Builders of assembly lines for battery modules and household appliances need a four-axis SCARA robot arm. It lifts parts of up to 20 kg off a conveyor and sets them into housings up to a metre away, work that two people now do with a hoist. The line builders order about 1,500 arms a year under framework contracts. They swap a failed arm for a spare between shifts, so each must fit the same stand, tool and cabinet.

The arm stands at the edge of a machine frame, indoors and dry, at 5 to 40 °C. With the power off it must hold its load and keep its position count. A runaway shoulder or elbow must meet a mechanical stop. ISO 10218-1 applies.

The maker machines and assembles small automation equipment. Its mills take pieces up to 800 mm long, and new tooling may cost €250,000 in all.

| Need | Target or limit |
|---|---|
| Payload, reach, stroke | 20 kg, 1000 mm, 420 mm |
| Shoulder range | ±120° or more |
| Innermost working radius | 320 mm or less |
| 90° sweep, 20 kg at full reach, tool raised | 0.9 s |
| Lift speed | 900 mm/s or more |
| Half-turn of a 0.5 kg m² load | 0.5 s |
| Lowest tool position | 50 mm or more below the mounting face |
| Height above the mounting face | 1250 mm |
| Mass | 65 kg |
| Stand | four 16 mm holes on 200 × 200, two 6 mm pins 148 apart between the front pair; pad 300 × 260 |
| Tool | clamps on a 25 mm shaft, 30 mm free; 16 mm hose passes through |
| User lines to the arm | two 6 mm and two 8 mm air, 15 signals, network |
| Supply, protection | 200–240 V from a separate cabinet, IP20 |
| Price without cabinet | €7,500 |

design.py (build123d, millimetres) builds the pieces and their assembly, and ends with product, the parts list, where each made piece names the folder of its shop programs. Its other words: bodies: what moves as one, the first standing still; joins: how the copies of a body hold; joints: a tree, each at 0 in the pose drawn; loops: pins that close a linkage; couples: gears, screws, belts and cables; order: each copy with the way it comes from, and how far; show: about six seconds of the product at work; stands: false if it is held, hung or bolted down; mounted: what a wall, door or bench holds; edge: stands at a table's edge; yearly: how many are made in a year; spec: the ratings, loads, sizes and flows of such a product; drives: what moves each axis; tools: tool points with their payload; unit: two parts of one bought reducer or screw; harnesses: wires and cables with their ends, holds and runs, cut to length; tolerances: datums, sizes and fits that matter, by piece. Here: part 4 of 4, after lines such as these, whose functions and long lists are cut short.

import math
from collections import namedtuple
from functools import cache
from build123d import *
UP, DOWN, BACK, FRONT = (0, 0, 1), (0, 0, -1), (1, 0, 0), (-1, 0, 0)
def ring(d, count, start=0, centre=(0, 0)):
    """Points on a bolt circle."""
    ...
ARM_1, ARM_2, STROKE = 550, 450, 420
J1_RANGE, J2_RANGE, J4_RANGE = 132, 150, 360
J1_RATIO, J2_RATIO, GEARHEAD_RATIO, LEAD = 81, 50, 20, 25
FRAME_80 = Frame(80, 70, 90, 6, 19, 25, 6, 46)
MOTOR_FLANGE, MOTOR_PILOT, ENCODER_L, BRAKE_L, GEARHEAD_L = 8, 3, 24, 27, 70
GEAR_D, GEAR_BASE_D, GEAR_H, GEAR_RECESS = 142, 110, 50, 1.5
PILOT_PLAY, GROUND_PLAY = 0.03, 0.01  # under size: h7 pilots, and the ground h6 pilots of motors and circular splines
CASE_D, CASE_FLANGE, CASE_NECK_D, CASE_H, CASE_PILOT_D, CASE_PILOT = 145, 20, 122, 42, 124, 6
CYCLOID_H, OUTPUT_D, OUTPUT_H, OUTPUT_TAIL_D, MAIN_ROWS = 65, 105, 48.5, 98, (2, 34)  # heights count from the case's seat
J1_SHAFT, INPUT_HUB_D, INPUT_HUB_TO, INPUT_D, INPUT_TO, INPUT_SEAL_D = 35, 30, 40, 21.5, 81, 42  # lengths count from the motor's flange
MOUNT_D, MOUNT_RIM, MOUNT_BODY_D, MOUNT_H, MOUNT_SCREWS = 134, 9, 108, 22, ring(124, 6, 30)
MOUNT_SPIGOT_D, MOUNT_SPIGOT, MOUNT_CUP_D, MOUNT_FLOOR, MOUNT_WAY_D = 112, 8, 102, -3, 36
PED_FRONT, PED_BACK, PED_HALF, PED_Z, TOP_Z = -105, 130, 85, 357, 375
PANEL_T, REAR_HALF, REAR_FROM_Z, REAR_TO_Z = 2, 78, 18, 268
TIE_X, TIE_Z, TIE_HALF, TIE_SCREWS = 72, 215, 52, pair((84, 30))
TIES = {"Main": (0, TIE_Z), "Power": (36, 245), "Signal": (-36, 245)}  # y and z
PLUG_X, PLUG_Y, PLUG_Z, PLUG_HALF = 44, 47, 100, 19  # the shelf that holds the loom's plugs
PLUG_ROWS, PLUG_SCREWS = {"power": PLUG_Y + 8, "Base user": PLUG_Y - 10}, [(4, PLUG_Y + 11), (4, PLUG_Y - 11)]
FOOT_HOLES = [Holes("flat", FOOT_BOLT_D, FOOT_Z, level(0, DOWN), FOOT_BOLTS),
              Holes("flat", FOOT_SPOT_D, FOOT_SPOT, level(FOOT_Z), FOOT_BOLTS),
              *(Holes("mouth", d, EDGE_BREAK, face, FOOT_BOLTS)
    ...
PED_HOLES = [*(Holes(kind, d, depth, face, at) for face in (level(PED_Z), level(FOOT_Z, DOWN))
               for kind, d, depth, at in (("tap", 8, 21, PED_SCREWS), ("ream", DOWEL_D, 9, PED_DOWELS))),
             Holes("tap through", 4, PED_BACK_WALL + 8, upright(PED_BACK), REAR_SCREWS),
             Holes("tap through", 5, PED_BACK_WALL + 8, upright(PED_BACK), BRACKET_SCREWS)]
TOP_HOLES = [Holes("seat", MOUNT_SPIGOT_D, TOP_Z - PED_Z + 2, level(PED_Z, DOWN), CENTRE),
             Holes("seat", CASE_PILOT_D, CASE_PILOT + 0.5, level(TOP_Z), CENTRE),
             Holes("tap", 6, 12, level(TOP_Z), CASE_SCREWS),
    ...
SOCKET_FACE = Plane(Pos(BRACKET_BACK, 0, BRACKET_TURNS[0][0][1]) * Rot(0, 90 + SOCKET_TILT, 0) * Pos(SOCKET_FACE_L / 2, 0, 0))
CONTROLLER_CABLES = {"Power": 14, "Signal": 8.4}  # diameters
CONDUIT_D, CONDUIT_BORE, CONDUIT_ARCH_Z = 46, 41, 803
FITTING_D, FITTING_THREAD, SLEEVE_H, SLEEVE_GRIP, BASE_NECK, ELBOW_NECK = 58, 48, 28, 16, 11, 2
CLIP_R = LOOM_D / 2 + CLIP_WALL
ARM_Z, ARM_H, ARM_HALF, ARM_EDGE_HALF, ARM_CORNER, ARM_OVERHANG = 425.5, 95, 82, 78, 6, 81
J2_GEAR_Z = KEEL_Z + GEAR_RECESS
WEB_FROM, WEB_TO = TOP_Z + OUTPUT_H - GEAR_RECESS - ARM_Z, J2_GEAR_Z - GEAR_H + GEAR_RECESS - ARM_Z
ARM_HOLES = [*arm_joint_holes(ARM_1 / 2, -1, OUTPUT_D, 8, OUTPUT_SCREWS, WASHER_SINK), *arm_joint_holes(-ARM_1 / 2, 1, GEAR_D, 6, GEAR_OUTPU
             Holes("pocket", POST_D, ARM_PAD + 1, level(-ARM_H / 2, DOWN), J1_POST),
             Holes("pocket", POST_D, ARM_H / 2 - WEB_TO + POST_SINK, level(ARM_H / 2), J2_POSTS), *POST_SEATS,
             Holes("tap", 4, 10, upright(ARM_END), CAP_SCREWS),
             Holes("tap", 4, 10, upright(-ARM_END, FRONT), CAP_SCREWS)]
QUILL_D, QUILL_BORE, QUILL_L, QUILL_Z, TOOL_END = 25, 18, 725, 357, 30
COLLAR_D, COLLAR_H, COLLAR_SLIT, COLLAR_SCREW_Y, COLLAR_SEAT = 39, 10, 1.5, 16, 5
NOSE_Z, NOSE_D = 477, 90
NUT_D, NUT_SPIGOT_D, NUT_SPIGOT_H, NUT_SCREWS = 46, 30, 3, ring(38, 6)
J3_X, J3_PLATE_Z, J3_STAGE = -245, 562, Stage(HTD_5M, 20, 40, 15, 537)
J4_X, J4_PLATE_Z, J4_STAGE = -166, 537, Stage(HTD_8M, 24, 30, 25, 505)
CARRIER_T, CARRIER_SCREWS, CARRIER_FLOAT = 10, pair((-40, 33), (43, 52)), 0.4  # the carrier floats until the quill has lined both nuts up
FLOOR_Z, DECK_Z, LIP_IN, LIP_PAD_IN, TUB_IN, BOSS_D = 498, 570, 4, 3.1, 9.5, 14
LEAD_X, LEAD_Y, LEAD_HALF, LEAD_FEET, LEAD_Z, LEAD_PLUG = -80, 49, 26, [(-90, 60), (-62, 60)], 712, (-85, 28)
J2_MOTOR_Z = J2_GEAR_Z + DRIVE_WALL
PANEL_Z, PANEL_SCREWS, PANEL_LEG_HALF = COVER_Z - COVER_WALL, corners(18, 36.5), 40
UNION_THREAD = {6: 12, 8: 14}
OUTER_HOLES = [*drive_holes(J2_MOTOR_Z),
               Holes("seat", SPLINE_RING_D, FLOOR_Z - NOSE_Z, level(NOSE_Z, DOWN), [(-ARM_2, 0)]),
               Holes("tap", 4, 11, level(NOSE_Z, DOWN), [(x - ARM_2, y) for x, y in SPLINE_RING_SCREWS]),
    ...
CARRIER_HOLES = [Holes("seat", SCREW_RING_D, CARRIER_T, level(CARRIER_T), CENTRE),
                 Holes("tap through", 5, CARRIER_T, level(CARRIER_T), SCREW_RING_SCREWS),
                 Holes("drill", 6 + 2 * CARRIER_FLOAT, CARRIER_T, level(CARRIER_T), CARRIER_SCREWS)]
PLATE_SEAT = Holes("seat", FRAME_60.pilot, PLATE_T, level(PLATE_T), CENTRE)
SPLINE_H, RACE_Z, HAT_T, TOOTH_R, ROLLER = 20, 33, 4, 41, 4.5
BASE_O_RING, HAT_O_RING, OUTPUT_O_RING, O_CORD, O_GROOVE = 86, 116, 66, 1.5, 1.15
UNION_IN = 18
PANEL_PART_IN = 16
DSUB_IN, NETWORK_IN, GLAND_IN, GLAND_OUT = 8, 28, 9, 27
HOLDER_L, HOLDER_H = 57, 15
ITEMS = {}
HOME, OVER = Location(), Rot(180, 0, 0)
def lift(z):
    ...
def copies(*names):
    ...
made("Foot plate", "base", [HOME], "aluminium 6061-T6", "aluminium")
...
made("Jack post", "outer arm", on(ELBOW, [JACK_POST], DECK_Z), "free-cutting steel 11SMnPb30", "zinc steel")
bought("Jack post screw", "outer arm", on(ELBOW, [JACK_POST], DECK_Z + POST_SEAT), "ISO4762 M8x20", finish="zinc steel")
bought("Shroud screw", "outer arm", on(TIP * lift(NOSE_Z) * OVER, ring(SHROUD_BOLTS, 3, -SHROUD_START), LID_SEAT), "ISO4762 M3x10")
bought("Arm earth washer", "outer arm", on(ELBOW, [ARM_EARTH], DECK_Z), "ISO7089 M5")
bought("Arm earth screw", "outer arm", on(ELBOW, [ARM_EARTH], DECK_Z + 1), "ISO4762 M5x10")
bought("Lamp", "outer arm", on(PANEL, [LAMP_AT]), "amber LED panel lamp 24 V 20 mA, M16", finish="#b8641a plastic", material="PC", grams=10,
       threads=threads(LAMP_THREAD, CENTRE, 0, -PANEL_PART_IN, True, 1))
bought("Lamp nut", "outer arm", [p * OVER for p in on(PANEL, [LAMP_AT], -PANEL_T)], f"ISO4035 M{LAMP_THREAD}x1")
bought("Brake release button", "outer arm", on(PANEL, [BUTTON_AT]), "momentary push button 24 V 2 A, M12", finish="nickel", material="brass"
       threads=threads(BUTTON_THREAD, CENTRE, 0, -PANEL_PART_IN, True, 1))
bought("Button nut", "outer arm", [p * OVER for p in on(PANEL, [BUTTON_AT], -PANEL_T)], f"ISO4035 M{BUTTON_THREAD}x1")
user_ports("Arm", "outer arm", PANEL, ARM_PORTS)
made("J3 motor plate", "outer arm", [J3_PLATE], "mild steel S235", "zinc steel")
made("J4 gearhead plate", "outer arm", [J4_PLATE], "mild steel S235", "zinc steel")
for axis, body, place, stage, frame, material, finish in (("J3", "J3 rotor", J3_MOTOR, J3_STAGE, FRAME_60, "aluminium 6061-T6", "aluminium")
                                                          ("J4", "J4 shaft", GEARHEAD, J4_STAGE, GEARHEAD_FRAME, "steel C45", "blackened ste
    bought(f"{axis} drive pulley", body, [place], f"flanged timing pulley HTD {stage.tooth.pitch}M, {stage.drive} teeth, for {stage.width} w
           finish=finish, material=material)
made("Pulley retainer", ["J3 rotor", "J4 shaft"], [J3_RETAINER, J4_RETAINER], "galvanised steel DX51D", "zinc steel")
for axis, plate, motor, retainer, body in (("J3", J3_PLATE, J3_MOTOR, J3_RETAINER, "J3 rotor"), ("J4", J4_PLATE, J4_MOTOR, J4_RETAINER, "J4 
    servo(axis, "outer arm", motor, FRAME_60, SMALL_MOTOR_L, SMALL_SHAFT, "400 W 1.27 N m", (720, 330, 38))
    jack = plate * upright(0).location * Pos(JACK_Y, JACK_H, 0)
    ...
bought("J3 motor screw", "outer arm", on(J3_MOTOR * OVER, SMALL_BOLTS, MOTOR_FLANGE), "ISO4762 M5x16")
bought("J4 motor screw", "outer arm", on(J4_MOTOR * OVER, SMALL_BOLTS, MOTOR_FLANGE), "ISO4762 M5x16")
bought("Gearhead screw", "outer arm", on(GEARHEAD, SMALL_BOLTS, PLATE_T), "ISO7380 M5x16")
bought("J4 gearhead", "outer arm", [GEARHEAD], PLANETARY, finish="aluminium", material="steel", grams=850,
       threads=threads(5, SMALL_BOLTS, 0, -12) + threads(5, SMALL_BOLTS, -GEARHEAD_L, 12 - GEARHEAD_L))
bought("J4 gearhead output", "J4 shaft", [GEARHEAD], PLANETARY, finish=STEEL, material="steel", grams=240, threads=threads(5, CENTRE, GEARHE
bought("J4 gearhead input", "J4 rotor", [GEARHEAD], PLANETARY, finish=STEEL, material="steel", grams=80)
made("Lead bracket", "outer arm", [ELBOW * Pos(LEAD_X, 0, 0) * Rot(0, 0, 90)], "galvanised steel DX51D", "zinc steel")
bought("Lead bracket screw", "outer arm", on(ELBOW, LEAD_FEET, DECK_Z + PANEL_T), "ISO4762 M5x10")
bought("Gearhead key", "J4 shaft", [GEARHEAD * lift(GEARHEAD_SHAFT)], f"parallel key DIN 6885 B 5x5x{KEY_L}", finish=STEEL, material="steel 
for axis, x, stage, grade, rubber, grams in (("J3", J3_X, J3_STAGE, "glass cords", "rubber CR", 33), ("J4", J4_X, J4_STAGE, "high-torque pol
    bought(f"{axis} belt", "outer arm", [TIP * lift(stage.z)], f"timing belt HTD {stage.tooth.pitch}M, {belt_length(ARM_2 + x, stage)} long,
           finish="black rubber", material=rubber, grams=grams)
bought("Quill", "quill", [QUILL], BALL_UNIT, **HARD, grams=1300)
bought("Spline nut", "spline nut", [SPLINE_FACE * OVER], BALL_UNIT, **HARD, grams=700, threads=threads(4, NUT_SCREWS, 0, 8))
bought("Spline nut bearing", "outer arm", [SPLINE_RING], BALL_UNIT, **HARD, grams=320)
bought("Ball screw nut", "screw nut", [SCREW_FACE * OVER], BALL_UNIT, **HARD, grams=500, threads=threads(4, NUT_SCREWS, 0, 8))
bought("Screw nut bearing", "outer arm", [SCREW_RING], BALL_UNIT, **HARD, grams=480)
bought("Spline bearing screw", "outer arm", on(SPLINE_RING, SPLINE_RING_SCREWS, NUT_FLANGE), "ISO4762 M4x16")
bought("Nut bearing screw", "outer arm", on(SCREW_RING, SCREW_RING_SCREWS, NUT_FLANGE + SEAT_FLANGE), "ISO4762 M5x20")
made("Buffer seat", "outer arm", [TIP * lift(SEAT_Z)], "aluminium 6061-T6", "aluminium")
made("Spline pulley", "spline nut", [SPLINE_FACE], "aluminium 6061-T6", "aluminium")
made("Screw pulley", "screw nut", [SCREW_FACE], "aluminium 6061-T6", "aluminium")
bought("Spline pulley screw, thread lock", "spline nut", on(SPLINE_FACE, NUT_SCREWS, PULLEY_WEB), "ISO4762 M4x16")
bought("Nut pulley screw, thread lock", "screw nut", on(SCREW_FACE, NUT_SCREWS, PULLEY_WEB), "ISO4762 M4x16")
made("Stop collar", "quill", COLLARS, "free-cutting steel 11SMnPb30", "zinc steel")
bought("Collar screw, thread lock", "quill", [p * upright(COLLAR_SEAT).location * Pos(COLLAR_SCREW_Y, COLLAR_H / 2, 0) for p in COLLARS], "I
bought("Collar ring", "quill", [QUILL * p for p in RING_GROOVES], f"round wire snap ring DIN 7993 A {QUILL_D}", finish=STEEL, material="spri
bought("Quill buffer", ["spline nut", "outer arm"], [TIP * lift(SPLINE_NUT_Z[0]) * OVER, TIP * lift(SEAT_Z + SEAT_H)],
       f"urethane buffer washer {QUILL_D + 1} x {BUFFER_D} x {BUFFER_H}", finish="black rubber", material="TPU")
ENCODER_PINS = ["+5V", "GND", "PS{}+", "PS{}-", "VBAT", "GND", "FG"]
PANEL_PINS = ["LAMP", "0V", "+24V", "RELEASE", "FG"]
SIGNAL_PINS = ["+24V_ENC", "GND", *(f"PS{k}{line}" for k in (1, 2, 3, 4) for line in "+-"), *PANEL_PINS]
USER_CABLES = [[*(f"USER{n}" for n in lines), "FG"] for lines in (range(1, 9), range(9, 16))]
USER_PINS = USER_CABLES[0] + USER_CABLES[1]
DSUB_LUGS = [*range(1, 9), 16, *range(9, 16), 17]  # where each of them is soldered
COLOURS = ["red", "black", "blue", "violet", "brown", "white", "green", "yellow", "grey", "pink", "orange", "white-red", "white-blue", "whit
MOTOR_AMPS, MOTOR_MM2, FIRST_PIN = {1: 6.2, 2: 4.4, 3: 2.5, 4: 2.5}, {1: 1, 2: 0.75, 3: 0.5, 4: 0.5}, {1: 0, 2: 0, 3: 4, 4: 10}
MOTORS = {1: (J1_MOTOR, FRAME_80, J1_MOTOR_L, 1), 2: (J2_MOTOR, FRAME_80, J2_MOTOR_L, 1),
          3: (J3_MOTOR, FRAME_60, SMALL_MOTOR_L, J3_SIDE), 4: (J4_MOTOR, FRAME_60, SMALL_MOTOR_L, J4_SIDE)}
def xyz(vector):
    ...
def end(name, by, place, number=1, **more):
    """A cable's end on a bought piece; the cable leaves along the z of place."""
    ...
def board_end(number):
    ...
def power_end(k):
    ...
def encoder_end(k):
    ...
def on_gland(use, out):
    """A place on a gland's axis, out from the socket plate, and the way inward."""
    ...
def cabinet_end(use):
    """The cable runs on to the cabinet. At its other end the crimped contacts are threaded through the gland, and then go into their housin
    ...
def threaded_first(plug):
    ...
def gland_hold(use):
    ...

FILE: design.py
def inline(name, way):
    """One half of a plug pair; the loom's half has its cables on the side that way = 1 gives."""
    copy, by, at, out, other = PLUG_PAIRS[name]
    return {"on": copy, "by": by, "at": at, "out": [way * v for v in out], "row": list(BACK), "mates": f"{other if way > 0 else 'Main'}.{name}"}


def behind(name, by, depth, number=1, **more):
    return end(name, by, ITEMS[name].places[number - 1] * lift(-depth) * OVER, number, **more)


def port_ends(where):
    return {**{f"{where} air {tube}{'ab'[k]}": behind(f"{where} air union {tube} mm", "fitting", UNION_IN, k + 1) for tube in UNION_THREAD for k in (0, 1)},
            f"{where} network": behind(f"{where} network socket", "RJ45", NETWORK_IN)}


def dsub_end(where):
    """Pins past 15 are the shell's solder lugs."""
    return behind(f"{where} user socket", "solder", DSUB_IN, pitch=1.37)


def earth_end(where, out, number=1, post="screw", d=5):
    """A ring terminal under a washer. The washer is drawn without the ring's thickness under it"""
    seat = Plane(ITEMS[f"{where} earth washer"].places[number - 1])
    return {"on": f"{where} earth {post}-{number}", "by": f"ring M{d}", "at": xyz(seat.origin), "out": xyz(out), "row": xyz(seat.z_dir)}


def motor_cores(k):
    """Net, colour and current, in the order of the motor's pins."""
    phases = [(f"{phase}{k}", colour, MOTOR_AMPS[k]) for phase, colour in zip("UVW", ("brown", "black", "grey"))]
    return [*phases, (f"PE{k}", "green-yellow", 0), *((f"BK{k}{line}", colour, 0.3) for line, colour in (("+", "red"), ("-", "blue")) if k > 2)]


def motor_wires(k):
    return [[net, f"power.{FIRST_PIN[k] + n}", f"motor {k}.{n}", f"{MOTOR_MM2[k]} mm2 PTFE flex 600 V {colour}", amps] for n, (net, colour, amps) in enumerate(motor_cores(k), 1)]


def straight_cable(kind, d, start, finish, nets, amps=0.5, first=(0, 0)):
    cores = [[net, *(str(k + n) for k in first), *(["screen"] if net == "FG" else [COLOURS[n - 1], amps])] for n, net in enumerate(nets, 1)]
    return {"kind": kind, "d": d, "from": start, "to": finish, "cores": cores}


def encoder_cable(k):
    return straight_cable("6x0.14 PTFE screened robot cable, twisted pairs", 4.6, f"board {k}", f"encoder {k}", [pin.format(k) for pin in ENCODER_PINS], 0.125)


def panel_tail(plug, nets, more=()):
    """Wires from a panel's plug to its D-sub, and to more pins."""
    pins = [*(f"socket.{n}" for n in DSUB_LUGS), *more]
    return [[net, f"{plug}.{n + 1}", pin, f"AWG26 {'green-yellow' if net == 'FG' else COLOURS[n % len(COLOURS)]}", 0.5] for n, (net, pin) in enumerate(zip(nets, pins))]


def in_arm(x, y, z):
    return [x - ARM_1, y, z]


def cell_harness(number, length, *way):
    leads = ITEMS["Cell holder"].places[number - 1] * Pos(HOLDER_L / 2 - 1.5, 0, HOLDER_H - 3) * Rot(0, 0, 90)
    return {"name": f"Cell {number}", "after": "Conduit-1", "ends": {"holder": end("Cell holder", "lead", leads, number, pitch=4), "board": board_end(6 + number)},
            "runs": [{"via": ["holder", length, *way, "board"], "cover": "twisted"}],
            "wires": [[f"CELL{number}", "holder.1", "board.1", "AWG24 red", 0.01], ["GND", "holder.2", "board.2", "AWG24 black", 0.01]]}


def sleeved(*via):
    return {"via": list(via), "cover": "braid"}


def base_tie(use, stand_off):
    return {"tie": "Tie bracket-1", "at": [TIE_X + stand_off, *TIES[use]], "along": list(UP)}


ARCH = [[x - ARM_1 / 2, 0, CONDUIT_ARCH_Z + z] for x, z in ring(ARM_1 - 10, 32)[:17]]
SWAN_NECK = [in_arm(0, 0, PANEL_Z), in_arm(18, -8, 705), in_arm(18, 8, 655), in_arm(-15, 27, 627)]
PLUG_PAIRS = {"power": ("Plug bracket-1", "Mini-Fit 2x8", [PLUG_X, PLUG_ROWS["power"], PLUG_Z + 3], UP, "Power"),
              "Base user": ("Plug bracket-1", "Micro-Fit 2x9", [PLUG_X, PLUG_ROWS["Base user"], PLUG_Z + 3], UP, "Rear panel"),
              "Arm user": ("Lead bracket-1", "Micro-Fit 2x11", in_arm(*LEAD_PLUG, LEAD_Z - PANEL_T - 3), DOWN, "User panel")}
# The power cable's cores: net, the pin that it ends on, size, colour, current.
POWER_CORES = [*((net, f"{'motor 1' if k == 1 else 'power'}.{FIRST_PIN[k] + n}", MOTOR_MM2[k], colour, amps) for k in MOTORS for n, (net, colour, amps) in enumerate(motor_cores(k), 1)),
               ("PE", "Base earth.1", 1.5, "green-yellow", 0), ("PE5", "Socket earth.1", 1.5, "green-yellow", 0)]
HARNESSES = [
    {"name": "Main", "after": "Conduit-1",
     "ends": {"power": inline("power", 1), "Base user": inline("Base user", 1), "Arm user": threaded_first(inline("Arm user", 1)),
              **port_ends("Base"), **port_ends("Arm"), **{f"board {k}": board_end(k) for k in (2, 3, 4, 6)},
              **{f"motor {k}": power_end(k) for k in (2, 3, 4)}, **{f"encoder {k}": encoder_end(k) for k in (2, 3, 4)},
              "Base earth": {**earth_end("Base", DOWN, 2, "stud"), "after": "Base earth nut-2"}, "Arm earth": {**earth_end("Arm", FRONT), "after": "Arm earth screw-1"}},
     "holds": {"base tie": base_tie("Main", 16),
               **{name: {"by": f"Loom clamp-{k}", "at": xyz((clip * lift(CLIP_R)).position), "along": xyz(Plane(clip).x_dir), "after": f"Loom clamp screw, thread lock-{k}"}
                  for k, (name, clip) in enumerate(zip(("column clamp", "arm clamp"), CLIPS), 1)}},
     "runs": [sleeved("base tie", 210, [100, 0, 270], [130, 0, 308], [155, 0, 340], "column clamp"),
              ["column clamp", 1590, [160, 0, 500], [135, 0, 556], [40, 0, 626], [2, 0, 665], [0, 0, 710], *ARCH, *SWAN_NECK, "arm clamp"],
              ["base tie", 135, "power"],
              ["base tie", 128, "Base user"],
              ["base tie", 265, [70, -45, 110], [20, -35, 35], "Base earth"],
              ["base tie", 150, [55, 8, 138], "board 2"],
              ["base tie", 165, [60, -10, 135], "board 3"],
              ["base tie", 170, [60, -28, 135], "board 4"],
              ["base tie", 140, [55, 20, 155], "board 6"],
              ["base tie", 180, [76, 10, 100], "Base air 6a"],
              ["base tie", 180, [76, -10, 100], "Base air 6b"],
              ["base tie", 210, [68, 25, 90], "Base air 8a"],
              ["base tie", 210, [68, -20, 80], "Base air 8b"],
              ["base tie", 155, [48, -28, 125], "Base network"],
              ["arm clamp", 90, in_arm(-86, 22, 606), in_arm(-62, 14, 600), "motor 2"],
              ["arm clamp", 170, in_arm(-104, 10, 630), in_arm(-92, -20, 646), in_arm(-60, -20, 642), "encoder 2"],
              ["arm clamp", 175, in_arm(-160, 44, 612), "motor 3"],
              ["arm clamp", 190, in_arm(-160, 44, 645), "encoder 3"],
              ["arm clamp", 150, in_arm(-105, 10, 612), in_arm(-115, -32, 640), "motor 4"],
              ["arm clamp", 190, in_arm(-108, 5, 632), in_arm(-112, -35, 680), "encoder 4"],
              ["arm clamp", 160, in_arm(-102, 8, 660), "Arm air 6a"],
              ["arm clamp", 170, in_arm(-102, -5, 655), "Arm air 6b"],
              ["arm clamp", 165, in_arm(-116, 20, 660), "Arm air 8a"],
              ["arm clamp", 175, in_arm(-116, 2, 655), "Arm air 8b"],
              ["arm clamp", 110, in_arm(-102, 30, 650), "Arm user"],
              ["arm clamp", 155, in_arm(-98, 8, 636), in_arm(-72, -22, 672), "Arm network"],
              ["arm clamp", 145, in_arm(-105, 10, 595), in_arm(-115, -40, 580), "Arm earth"]],
     "wires": [["PE", "Base earth.1", "Arm earth.1", "1.5 mm2 PTFE flex green-yellow"], *(wire for k in (2, 3, 4) for wire in motor_wires(k))],
     "cables": [*map(encoder_cable, (2, 3, 4)),
                *(straight_cable("8x0.14 PTFE screened robot cable", 5.1, "Base user", "Arm user", nets, first=(k, k)) for nets, k in zip(USER_CABLES, (0, len(USER_CABLES[0])))),
                straight_cable("4x0.14 PTFE screened robot cable, twisted pairs", 4.1, "board 6", "Arm user", PANEL_PINS, 0.02, (0, len(USER_PINS))),
                {"kind": "Cat6 screened robot cable", "d": 5.5, "from": "Base network", "to": "Arm network"},
                *({"kind": f"PU hose {tube}x{bore}", "d": tube, "from": f"Base air {tube}{k}", "to": f"Arm air {tube}{k}"} for tube, bore in ((6, 4), (8, 5)) for k in "ab")]},
    {"name": "Power", "after": "Conduit-1",
     "ends": {"cabinet": cabinet_end("Power"), "jacket": dict(zip(("at", "along"), on_gland("Power", -GLAND_IN - 4)), by="strip"), "power": threaded_first(inline("power", -1)),
              "motor 1": threaded_first(power_end(1)), "Base earth": {**earth_end("Base", DOWN, 1, "stud"), "after": "Base earth nut-1"},
              "Socket earth": earth_end("Socket", -SOCKET_FACE.x_dir, 1, "stud", 4)},
     "holds": {"gland": gland_hold("Power"), "tie": base_tie("Power", 9)},
     "runs": [["cabinet", 21, "gland", 22, "jacket"], sleeved("jacket", 135, [115, 32, 316], "tie"), ["jacket", 70, [148, 18, 326], "Socket earth"],
              sleeved("tie", 260, [95, 60, 150], [80, 60, 60], "power"), sleeved("tie", 205, [60, 48, 180], [0, 50, 180], "motor 1"),
              ["tie", 305, [85, 22, 120], [30, 14, 35], "Base earth"]],
     "cables": [{"kind": f"{len(POWER_CORES)}x0.75 screened cable 600 V", "d": CONTROLLER_CABLES["Power"], "from": "cabinet", "to": "jacket",
                 "cores": [[net, str(n), str(n), f"{colour} {mm2} mm2", amps] for n, (net, _, mm2, colour, amps) in enumerate(POWER_CORES, 1)]}],
     "wires": [[net, f"jacket.{n}", pin, f"{mm2} mm2 600 V {colour}", amps] for n, (net, pin, mm2, colour, amps) in enumerate(POWER_CORES, 1)]},
    {"name": "Signal", "after": "Conduit-1", "ends": {"cabinet": cabinet_end("Signal"), "board 5": threaded_first(board_end(5))},
     "holds": {"gland": gland_hold("Signal"), "tie": base_tie("Signal", 6)},
     "runs": [["cabinet", 21, "gland", 135, [110, -32, 312], "tie", 160, [55, -30, 165], "board 5"]],
     "cables": [straight_cable("14x0.25 screened cable, twisted pairs", CONTROLLER_CABLES["Signal"], "cabinet", "board 5", SIGNAL_PINS)]},
    # The tails of both panels are soldered on the bench, and go in with their panels.
    {"name": "Rear panel", "after": "@rear panel", "ends": {"Base user": inline("Base user", -1), "socket": dsub_end("Base")},
     "runs": [sleeved("socket", 170, [95, 32, 85], [65, 40, 50], "Base user")],
     "wires": panel_tail("Base user", USER_PINS)},
    {"name": "User panel", "after": "@user panel",
     "ends": {"Arm user": inline("Arm user", -1), "socket": dsub_end("Arm"),
              "lamp": behind("Lamp", "solder", PANEL_PART_IN, pitch=6), "button": behind("Brake release button", "solder", PANEL_PART_IN, pitch=5)},
     "runs": [["Arm user", 42, "socket"], ["Arm user", 60, "lamp"], ["Arm user", 55, "button"]],
     "wires": panel_tail("Arm user", USER_PINS + PANEL_PINS, ["lamp.1", "lamp.2", "button.1", "button.2", "socket.18"])},
    {"name": "J1 encoder", "after": "Conduit-1", "ends": {"board 1": board_end(1), "encoder 1": encoder_end(1)},
     "runs": [["board 1", 115, [30, 44, 155], "encoder 1"]], "cables": [encoder_cable(1)]},
    cell_harness(1, 280, [70, 35, 130], [25, 0, 85]), cell_harness(2, 280, [85, 25, 120], [30, 12, 75]),
]

# ================================================================ order of assembly
def put(name, way=None, travel=40, only=None):
    """Steps that bring in the copies of a piece, each along its own axis unless way is given."""
    steps = {}
    for k, (copy, place) in enumerate(zip(copies(name), ITEMS[name].places), 1):
        if only in (None, k):
            steps.setdefault(way or tuple(round(v, 5) for v in Plane(place).z_dir), []).append(copy)
    return [{"put": group, "from": list(side), "travel": travel} for side, group in steps.items()]


def each(*names, way=None):
    return [step for name in names for step in put(name, way)]


def put_unit(names, way, travel=150):
    return [{"put": copies(*(name for name in names if name in ITEMS)), "from": list(way), "travel": travel}]


def built_aside(name, steps, way, travel):
    return [{"group": name, "steps": steps}, {"put": ["@" + name], "from": list(way), "travel": travel}]


def put_motor(axis, way):
    return put_unit([f"{axis} {part}" for part in ("motor stator", "motor rotor", "motor bearing", "encoder", "brake")], way)


def build_shoulder():
    """The motor goes in last, with its input gear, which is turned into mesh while it is seen through the open output."""
    return [*built_aside("J1 reducer", [*put_unit(["J1 reducer case", "J1 reducer output"], UP), *put("J1 case O-ring", DOWN)], UP, 60), *put("J1 case screw", travel=60),
            *built_aside("J1 flange", [{"put": ["J1 motor flange-1"]}, *each("J1 shaft seal", "J1 flange O-ring")], DOWN, 60), *put("J1 flange screw"),
            *built_aside("J1 motor", [*put_motor("J1", UP), *each("J1 motor key", "J1 input gear", "J1 hub sealing washer"), *put("J1 hub screw, thread lock", travel=80)], DOWN, 150),
            *put("J1 motor screw", travel=150), *put("J1 output O-ring")]


def build_elbow():
    """The wave generator goes in last, through the open flexspline, with shaft and key in view."""
    gear = ["J2 circular spline", "J2 crossed roller bearing inner ring", "J2 crossed roller bearing outer ring", "J2 flexspline"]
    return [*each("J2 shaft seal", "J2 spline O-ring"), *put_unit(gear, DOWN), *put("J2 spline screw", travel=120),
            *put_motor("J2", UP), *put("J2 motor screw", travel=150), *put("J2 motor key", travel=60),
            *put("J2 wave generator", travel=80), *each("Hub retainer", "J2 hub screw, thread lock", "J2 flexspline O-ring")]


def fit_ports(where):
    return each(*(f"{where} {name}" for name in ("air union 8 mm", "union nut M14", "air union 6 mm", "union nut M12", "user socket", "network socket", "screw lock", "port screw", "port nut")))

def fit_collar(number, way):
    """The collar is slid past its groove while the ring goes in, and is then drawn back over it."""
    aside = {f"Stop collar-{number}": [0, 0, -way[2] * COLLAR_H / 2]}
    return [*put("Stop collar", way, 60, number), {**put("Collar ring", way, 60, number)[0], "aside": aside}]


def fit_leg(number):
    nuts = [step for k in (2 * number - 1, 2 * number) for step in put("Leg clinch nut", only=k)]
    return built_aside(f"leg {number}", [{"put": [f"Panel leg-{number}"]}, *nuts], UP, 200)


def fit_pulley(axis, key, number):
    return [*each(key, f"{axis} drive pulley", way=DOWN), *put("Pulley retainer", only=number), *put(f"{axis} pulley screw, thread lock")]


ORDER = [
    {"put": ["Foot plate-1"]}, *each("Foot dowel", "Foot diamond pin", "Plug bracket", "Plug bracket screw"),
    *built_aside("board", [{"put": ["Board stand-1"]}, *each("Board standoff", "Base earth stud", way=FRONT), *each("Junction board", "Board screw")], UP, 40), *put("Stand screw", travel=180),
    *put("Pedestal", travel=200), *each("Foot screw", "Top dowel", "Top diamond pin"),
    *built_aside("shoulder", [{"put": ["Top plate-1"]}, *build_shoulder(), *put("Tie bracket", DOWN, 160), *put("Tie bracket screw", travel=180)], UP, 200),
    *put("Top plate screw"),
    *built_aside("inner arm", [{"put": ["Inner arm-1"]}, *each("End cap", "End cap screw"), *put("Stop post", travel=80)], UP, 80),
    # Both gears are greased before their caps go in, and the quill once it is in its nuts; the grease isn't drawn
    # The output screws are of class 12.9: J1's are tightened to 32 N m on their washers, and J2's to 8 N m.
    *put("J1 output washer", travel=80), *put("J1 output screw", travel=80), *put("J1 bore cap", travel=60),
    *built_aside("outer arm", [
        {"put": ["Outer arm-1"]}, *build_elbow(), *each("Jack post", "Jack post screw"),
        *put_unit(["Spline nut", "Spline nut bearing"], DOWN), *put("Spline bearing screw", travel=100), *put("Quill buffer", only=1),
        *put("Spline pulley", travel=120), *put("Spline pulley screw, thread lock", travel=120),
        *built_aside("J4 drive", [{"put": ["J4 gearhead plate-1"]}, *each("J4 jack nut", "J4 jack screw"),
                                  *put_unit(["J4 gearhead", "J4 gearhead output", "J4 gearhead input"], UP), *put("Gearhead screw"),
                                  *built_aside("J4 motor", [*put_motor("J4", UP), *put("J4 motor key")], UP, 60), *put("J4 motor screw", travel=150),
                                  *fit_pulley("J4", "Gearhead key", 2)], UP, 150),
        # The belts are endless: each is passed through the front box and looped over its small pulley before that drive is set down, then slid onto the large one
        {"put": ["J4 belt-1"], "in_place": "wound"}, *each("J4 plate washer", "J4 plate screw"),
        *built_aside("J3 drive", [{"put": ["J3 motor plate-1"]}, *each("J3 jack nut", "J3 jack screw"), *put_motor("J3", UP),
                                  *put("J3 motor screw", travel=150), *fit_pulley("J3", "J3 motor key", 1)], UP, 200),
        *built_aside("screw nut", [{"put": ["Nut carrier-1"]}, *put_unit(["Ball screw nut", "Screw nut bearing"], UP),
                                   *each("Buffer seat", "Nut bearing screw", "Screw pulley", "Nut pulley screw, thread lock"), *put("Quill buffer", only=2)], UP, 200),
        {"put": ["J3 belt-1"], "in_place": "wound"},
        # The nuts come on sleeves that keep their balls in; the quill pushes these out as it is screwed through
        # It is run through its stroke, which centres the loose carrier on the spline nut. Then the carrier is screwed down, and last the belt is tensioned.
        *put("Quill", travel=400), *each("Carrier screw", "J3 plate washer", "J3 plate screw"), *put("Shroud", travel=140), *put("Shroud screw"),
        *fit_collar(1, DOWN), *fit_collar(2, UP), *put("Collar screw, thread lock"),
        *fit_leg(1), *fit_leg(2), *each("Frame screw", "Lead bracket", "Lead bracket screw")], UP, 150),
    *put("J2 output screw", travel=80), *put("J2 bore cap", travel=60),
    *put("Cable bracket", BACK, 250), *put("Bracket screw"),
    *built_aside("conduit plate", [{"put": ["Conduit plate-1"]}, *put_unit(["Base swivel", "Base swivel sleeve"], UP), *put("Base swivel nut", DOWN)], UP, 60),
    *put("Conduit plate screw"),
    *built_aside("user panel", [{"put": ["User panel-1"]}, *put("Panel clinch nut"),
                                *put_unit(["Elbow swivel", "Elbow swivel sleeve"], UP), *put("Elbow swivel nut", DOWN),
                                *each("Lamp", "Lamp nut"), *fit_ports("Arm"), *each("Brake release button", "Button nut")], UP, 220),
    *each("Panel screw", "Panel foot screw"), *put("Conduit", travel=120),
    # The loom is now drawn up from the pedestal through the open bracket and the conduit, its small plugs one behind another.
    # Only then are its clamps sprung round it and screwed from outside, and the earth rings made fast.
    *put("Loom clamp", BACK, 60, 1), *each("Clamp strap", "Strap screw"), *put("Loom clamp", travel=140, only=2), *each("Loom clamp screw, thread lock", "Arm earth washer", "Arm earth screw"),
    *built_aside("socket plate", [{"put": ["Socket plate-1"]}, *put("Socket earth stud", tuple(SOCKET_FACE.z_dir)),
                                  *each("Power gland", "Signal gland"), *put("Gland nut", tuple(-SOCKET_FACE.z_dir)),
                                  *each("Socket earth washer", "Socket earth nut")], SOCKET_FACE.z_dir, 60),
    *put("Base earth washer", travel=180), *put("Base earth nut", travel=180),
    *built_aside("rear panel", [{"put": ["Rear panel-1"]}, *put("Door clinch nut"), *fit_ports("Base")], BACK, 100), *each("Socket plate screw", "Rear panel screw"),
    *built_aside("battery door", [{"put": ["Battery door-1"]}, *each("Cell holder", "Holder screw", "Holder nut", "Backup cell")], BACK, 100), *put("Door screw"),
    *each("Back lid", "Slope lid", "Bracket lid screw", "Joint lid", "Joint lid screw"),
    *put("Cover", travel=600), *put("Cover screw"),
]

# ================================================================ axes and drives
BODIES = {"base": []}
for name, item in ITEMS.items():
    for k, copy in enumerate(copies(name)):
        BODIES.setdefault(item.body if isinstance(item.body, str) else item.body[k], []).append(copy)


def hinge(name, carrier, body, x, z, limit=None):
    return {"name": name, "type": "hinge", "on": carrier, "moves": body, "at": [x, 0, z], "axis": list(UP), **({"range": [-limit, limit]} if limit else {})}


def fits(groups, datums=(), close=(), faces=(), place=0.04):
    """Pin holes and seats are H7, unless close gives their diameter a band of its own. faces lie within place of their height over the first datum."""
    features = [{"at": xyz(face.from_local_coords((x, y, -1))), "d": d, "ra": 1.6,
                 **(close[d] if d in close else {"size": "H7", "position": 0.08 if kind == "seat" else 0.045})}
                for kind, d, _, face, at in groups for x, y in at if kind.startswith(("seat", "ream"))]
    return {"general": "ISO 2768-mK", **({"datums": list(datums)} if datums else {}), "features": features + [{"at": at, "place": place} for at in faces]}


def drive_fits(groups, gear_z, motor_z):
    """The gear's seat is the datum. With the play of both pilots the motor's shaft runs within 0.05 of the gear's axis, which the Oldham coupling takes."""
    return fits(groups, [[BASE_O_RING / 2, 0, gear_z], [GEAR_BASE_D / 2, 0, gear_z + math.copysign(0.5, gear_z - motor_z)]],
                {GEAR_BASE_D: {"size": [-0.02, 0.02]}, FRAME_80.pilot: {"size": "JS6", "position": 0.05}}, [[39, 0, motor_z]])


def bore_fit(d, size):
    return {"general": "ISO 2768-mK", "features": [{"at": [0, 0, 2], "d": d, "size": size, "ra": 1.6}]}


REACH = ARM_1 + ARM_2
product = {
    "name": "Four-axis SCARA robot arm, 20 kg, 1000 mm reach",
    "yearly": 1500,
    "pieces": {name: item.facts for name, item in ITEMS.items()},
    "bodies": BODIES,
    # Dowels (m6 in H7) and clinch parts are drawn at the size of their holes, without their oversize and knurls
    "joins": [*([copy, "Foot plate-1", "press"] for copy in copies("Foot dowel", "Foot diamond pin")),
              *([copy, "Pedestal-1", "press"] for copy in copies("Top dowel", "Top diamond pin")),
              *([copy, "Board stand-1", "press"] for copy in copies("Board standoff", "Base earth stud")),
              *([copy, "Rear panel-1", "press"] for copy in copies("Door clinch nut")),
              *([copy, "User panel-1", "press"] for copy in copies("Panel clinch nut")),
              *([copy, f"Panel leg-{k // 2 + 1}", "press"] for k, copy in enumerate(copies("Leg clinch nut"))),
              *([copy, "Inner arm-1", "press"] for copy in copies("J1 bore cap", "J2 bore cap")),
              ["Socket earth stud-1", "Socket plate-1", "press"],
              *([copy, "Quill-1", "snap"] for copy in copies("Collar ring")),
              *([copy, "Quill-1", "clamp"] for copy in copies("Stop collar")),
              *([copy, "Conduit-1", "snap"] for copy in copies("Base swivel sleeve", "Elbow swivel sleeve")),
              ["J1 shaft seal-1", "J1 motor flange-1", "press"], ["J2 shaft seal-1", "Outer arm-1", "press"], ["Backup cell-1", "Cell holder-1", "snap"],
              ["Quill buffer-1", "Spline nut-1", "glue"], ["Quill buffer-2", "Buffer seat-1", "glue"]],
    # The ranges are the controller's. Steel posts stop J1 at 133 and J2 at 152 degrees; the collars meet their buffers 5 above and 14 below the stroke.
    # The conduit bends; here it is a stiff arch that swivels in both fittings
    "joints": [hinge("J1", "base", "inner arm", 0, TOP_Z + sum(MAIN_ROWS) / 2, J1_RANGE),
               hinge("J2", "inner arm", "outer arm", -ARM_1, J2_GEAR_Z - RACE_Z, J2_RANGE),
               hinge("J4", "outer arm", "spline nut", -REACH, NOSE_Z, J4_RANGE),
               {"name": "J3", "type": "slide", "on": "spline nut", "moves": "quill", "at": [-REACH, 0, NOSE_Z], "axis": list(UP), "range": [-STROKE, 0]},
               hinge("J1 rotor", "base", "J1 rotor", 0, PED_Z - MOUNT_H),
               hinge("J2 rotor", "outer arm", "J2 rotor", -ARM_1, J2_MOTOR_Z),
               hinge("screw nut", "outer arm", "screw nut", -REACH, DECK_Z + CARRIER_T),
               hinge("J3 rotor", "outer arm", "J3 rotor", J3_X - ARM_1, J3_PLATE_Z),
               hinge("J4 shaft", "outer arm", "J4 shaft", J4_X - ARM_1, J4_PLATE_Z),
               hinge("J4 rotor", "outer arm", "J4 rotor", J4_X - ARM_1, J4_PLATE_Z + GEARHEAD_L),
               hinge("conduit swivel", "base", "conduit", 0, HEAD_Z + BASE_NECK)],
    "loops": [{"between": ["conduit", "outer arm"], "at": [-ARM_1, 0, PANEL_Z + ELBOW_NECK + 6], "axis": list(UP)}],
    "couples": [{"follows": "J1 rotor", "drive": "J1", "ratio": J1_RATIO, "between": ["J1 input gear-1", "J1 reducer output-1"], "unit": True},
                {"follows": "J2 rotor", "drive": "J2", "ratio": J2_RATIO, "between": ["J2 wave generator-1", "J2 flexspline-1"], "unit": True},
                # The J3 motor also turns the screw nut with J4, turn for turn, to keep the quill's height; only the lift is listed
                {"follows": "screw nut", "drive": "J3", "ratio": -360 / LEAD, "between": ["Ball screw nut-1", "Quill-1"], "unit": True},
                {"follows": "J3 rotor", "drive": "screw nut", "between": ["J3 drive pulley-1", "Screw pulley-1"], "belt": "J3 belt-1"},
                {"follows": "J4 shaft", "drive": "J4", "between": ["J4 drive pulley-1", "Spline pulley-1"], "belt": "J4 belt-1"},
                {"follows": "J4 rotor", "drive": "J4 shaft", "ratio": GEARHEAD_RATIO, "between": ["J4 gearhead input-1", "J4 gearhead output-1"], "unit": True}],
    # Rated: J1 within its reducer's 167 N m; J2 2.39 N m x 50 x 0.75; J3 1.27 N m x 2 x 0.85 on a lead of 25; J4 1.27 N m x 25 x 0.82.
    # Peak: J1 within its reducer's 412 N m; J2 by its reducer; J3 and J4 by the drives' current limits.
    # With 20 kg at full reach J1's bearings are tilted by 400 N m at rest, and by 850 while J3 lifts at its peak force; they are rated for 882 in every cycle, and 1764 in a stop.
    "drives": [{"joint": "J1", "by": ["J1 motor stator-1", "J1 motor rotor-1"], "rated": 153, "peak": 395, "speed": 337},
               {"joint": "J2", "by": ["J2 motor stator-1", "J2 motor rotor-1"], "rated": 90, "peak": 280, "speed": 540},
               {"joint": "J3", "by": ["J3 motor stator-1", "J3 motor rotor-1"], "rated": 540, "peak": 1200, "speed": 1010, "brake": True, "with": "J4"},
               {"joint": "J4", "by": ["J4 motor stator-1", "J4 motor rotor-1"], "rated": 26, "peak": 40, "speed": 705, "brake": True}],
    "tools": [{"on": "Quill-1", "at": [-REACH, 0, QUILL_Z], "payload_kg": 20}],
    "harnesses": HARNESSES,
    "order": ORDER,
    "show": [{"move": {"J1": 50, "J2": 70, "J4": -120}, "seconds": 1}, {"move": {"J3": -330}, "seconds": 0.6}, {"move": {"J3": -20}, "seconds": 0.6},
             {"move": {"J1": -45, "J2": -85, "J4": 220}, "seconds": 1.6}, {"move": {"J3": -330}, "seconds": 0.6}, {"move": {"J3": 0}, "seconds": 0.6},
             {"move": {"J1": 0, "J2": 0, "J4": 0}, "seconds": 1}],
    "stands": False,
    "mounted": ["Foot plate-1"],
    "edge": [-1, 0, 150],  # at full stroke the tip is 63 below the mounting face
    "tolerances": {"Foot plate": fits(FOOT_HOLES), "Pedestal": fits(PED_HOLES), "Nut carrier": fits(CARRIER_HOLES),
                   "Top plate": fits(TOP_HOLES, [[-90, 0, TOP_Z], [CASE_PILOT_D / 2, 0, TOP_Z - 2]], {MOUNT_SPIGOT_D: {"size": "H7", "position": 0.03}}),
                   "J1 motor flange": {"general": "ISO 2768-mK", "features": [{"at": [0, 0, z], "d": d, "size": size, "ra": 1.6} for z, d, size in (
                       (MOUNT_SPIGOT - 2, MOUNT_SPIGOT_D - PILOT_PLAY, [0, 0.025]), (MOUNT_FLOOR - 2, INPUT_SEAL_D, "H8"), (2 - MOUNT_H, FRAME_80.pilot, "H7"))]},
                   "Outer arm": drive_fits(OUTER_HOLES, J2_GEAR_Z, J2_MOTOR_Z),
                   "Inner arm": fits(ARM_HOLES, [[0, 50, ARM_H / 2]], faces=[[ARM_1 / 2, 40, WEB_FROM + GEAR_RECESS], [-ARM_1 / 2, 40, WEB_TO - GEAR_RECESS]]),
                   "J3 motor plate": fits([PLATE_SEAT]), "J4 gearhead plate": fits([PLATE_SEAT]),
                   "Screw pulley": bore_fit(NUT_SPIGOT_D, "H7"), "Spline pulley": bore_fit(NUT_SPIGOT_D, "H7"), "Stop collar": bore_fit(QUILL_D, "H8")},
    "spec": {"grams": 55000, "volts": 220, "watts": 2550, "ip": 20, "mates": [["Foot plate-1", "holes 200"]]},
}
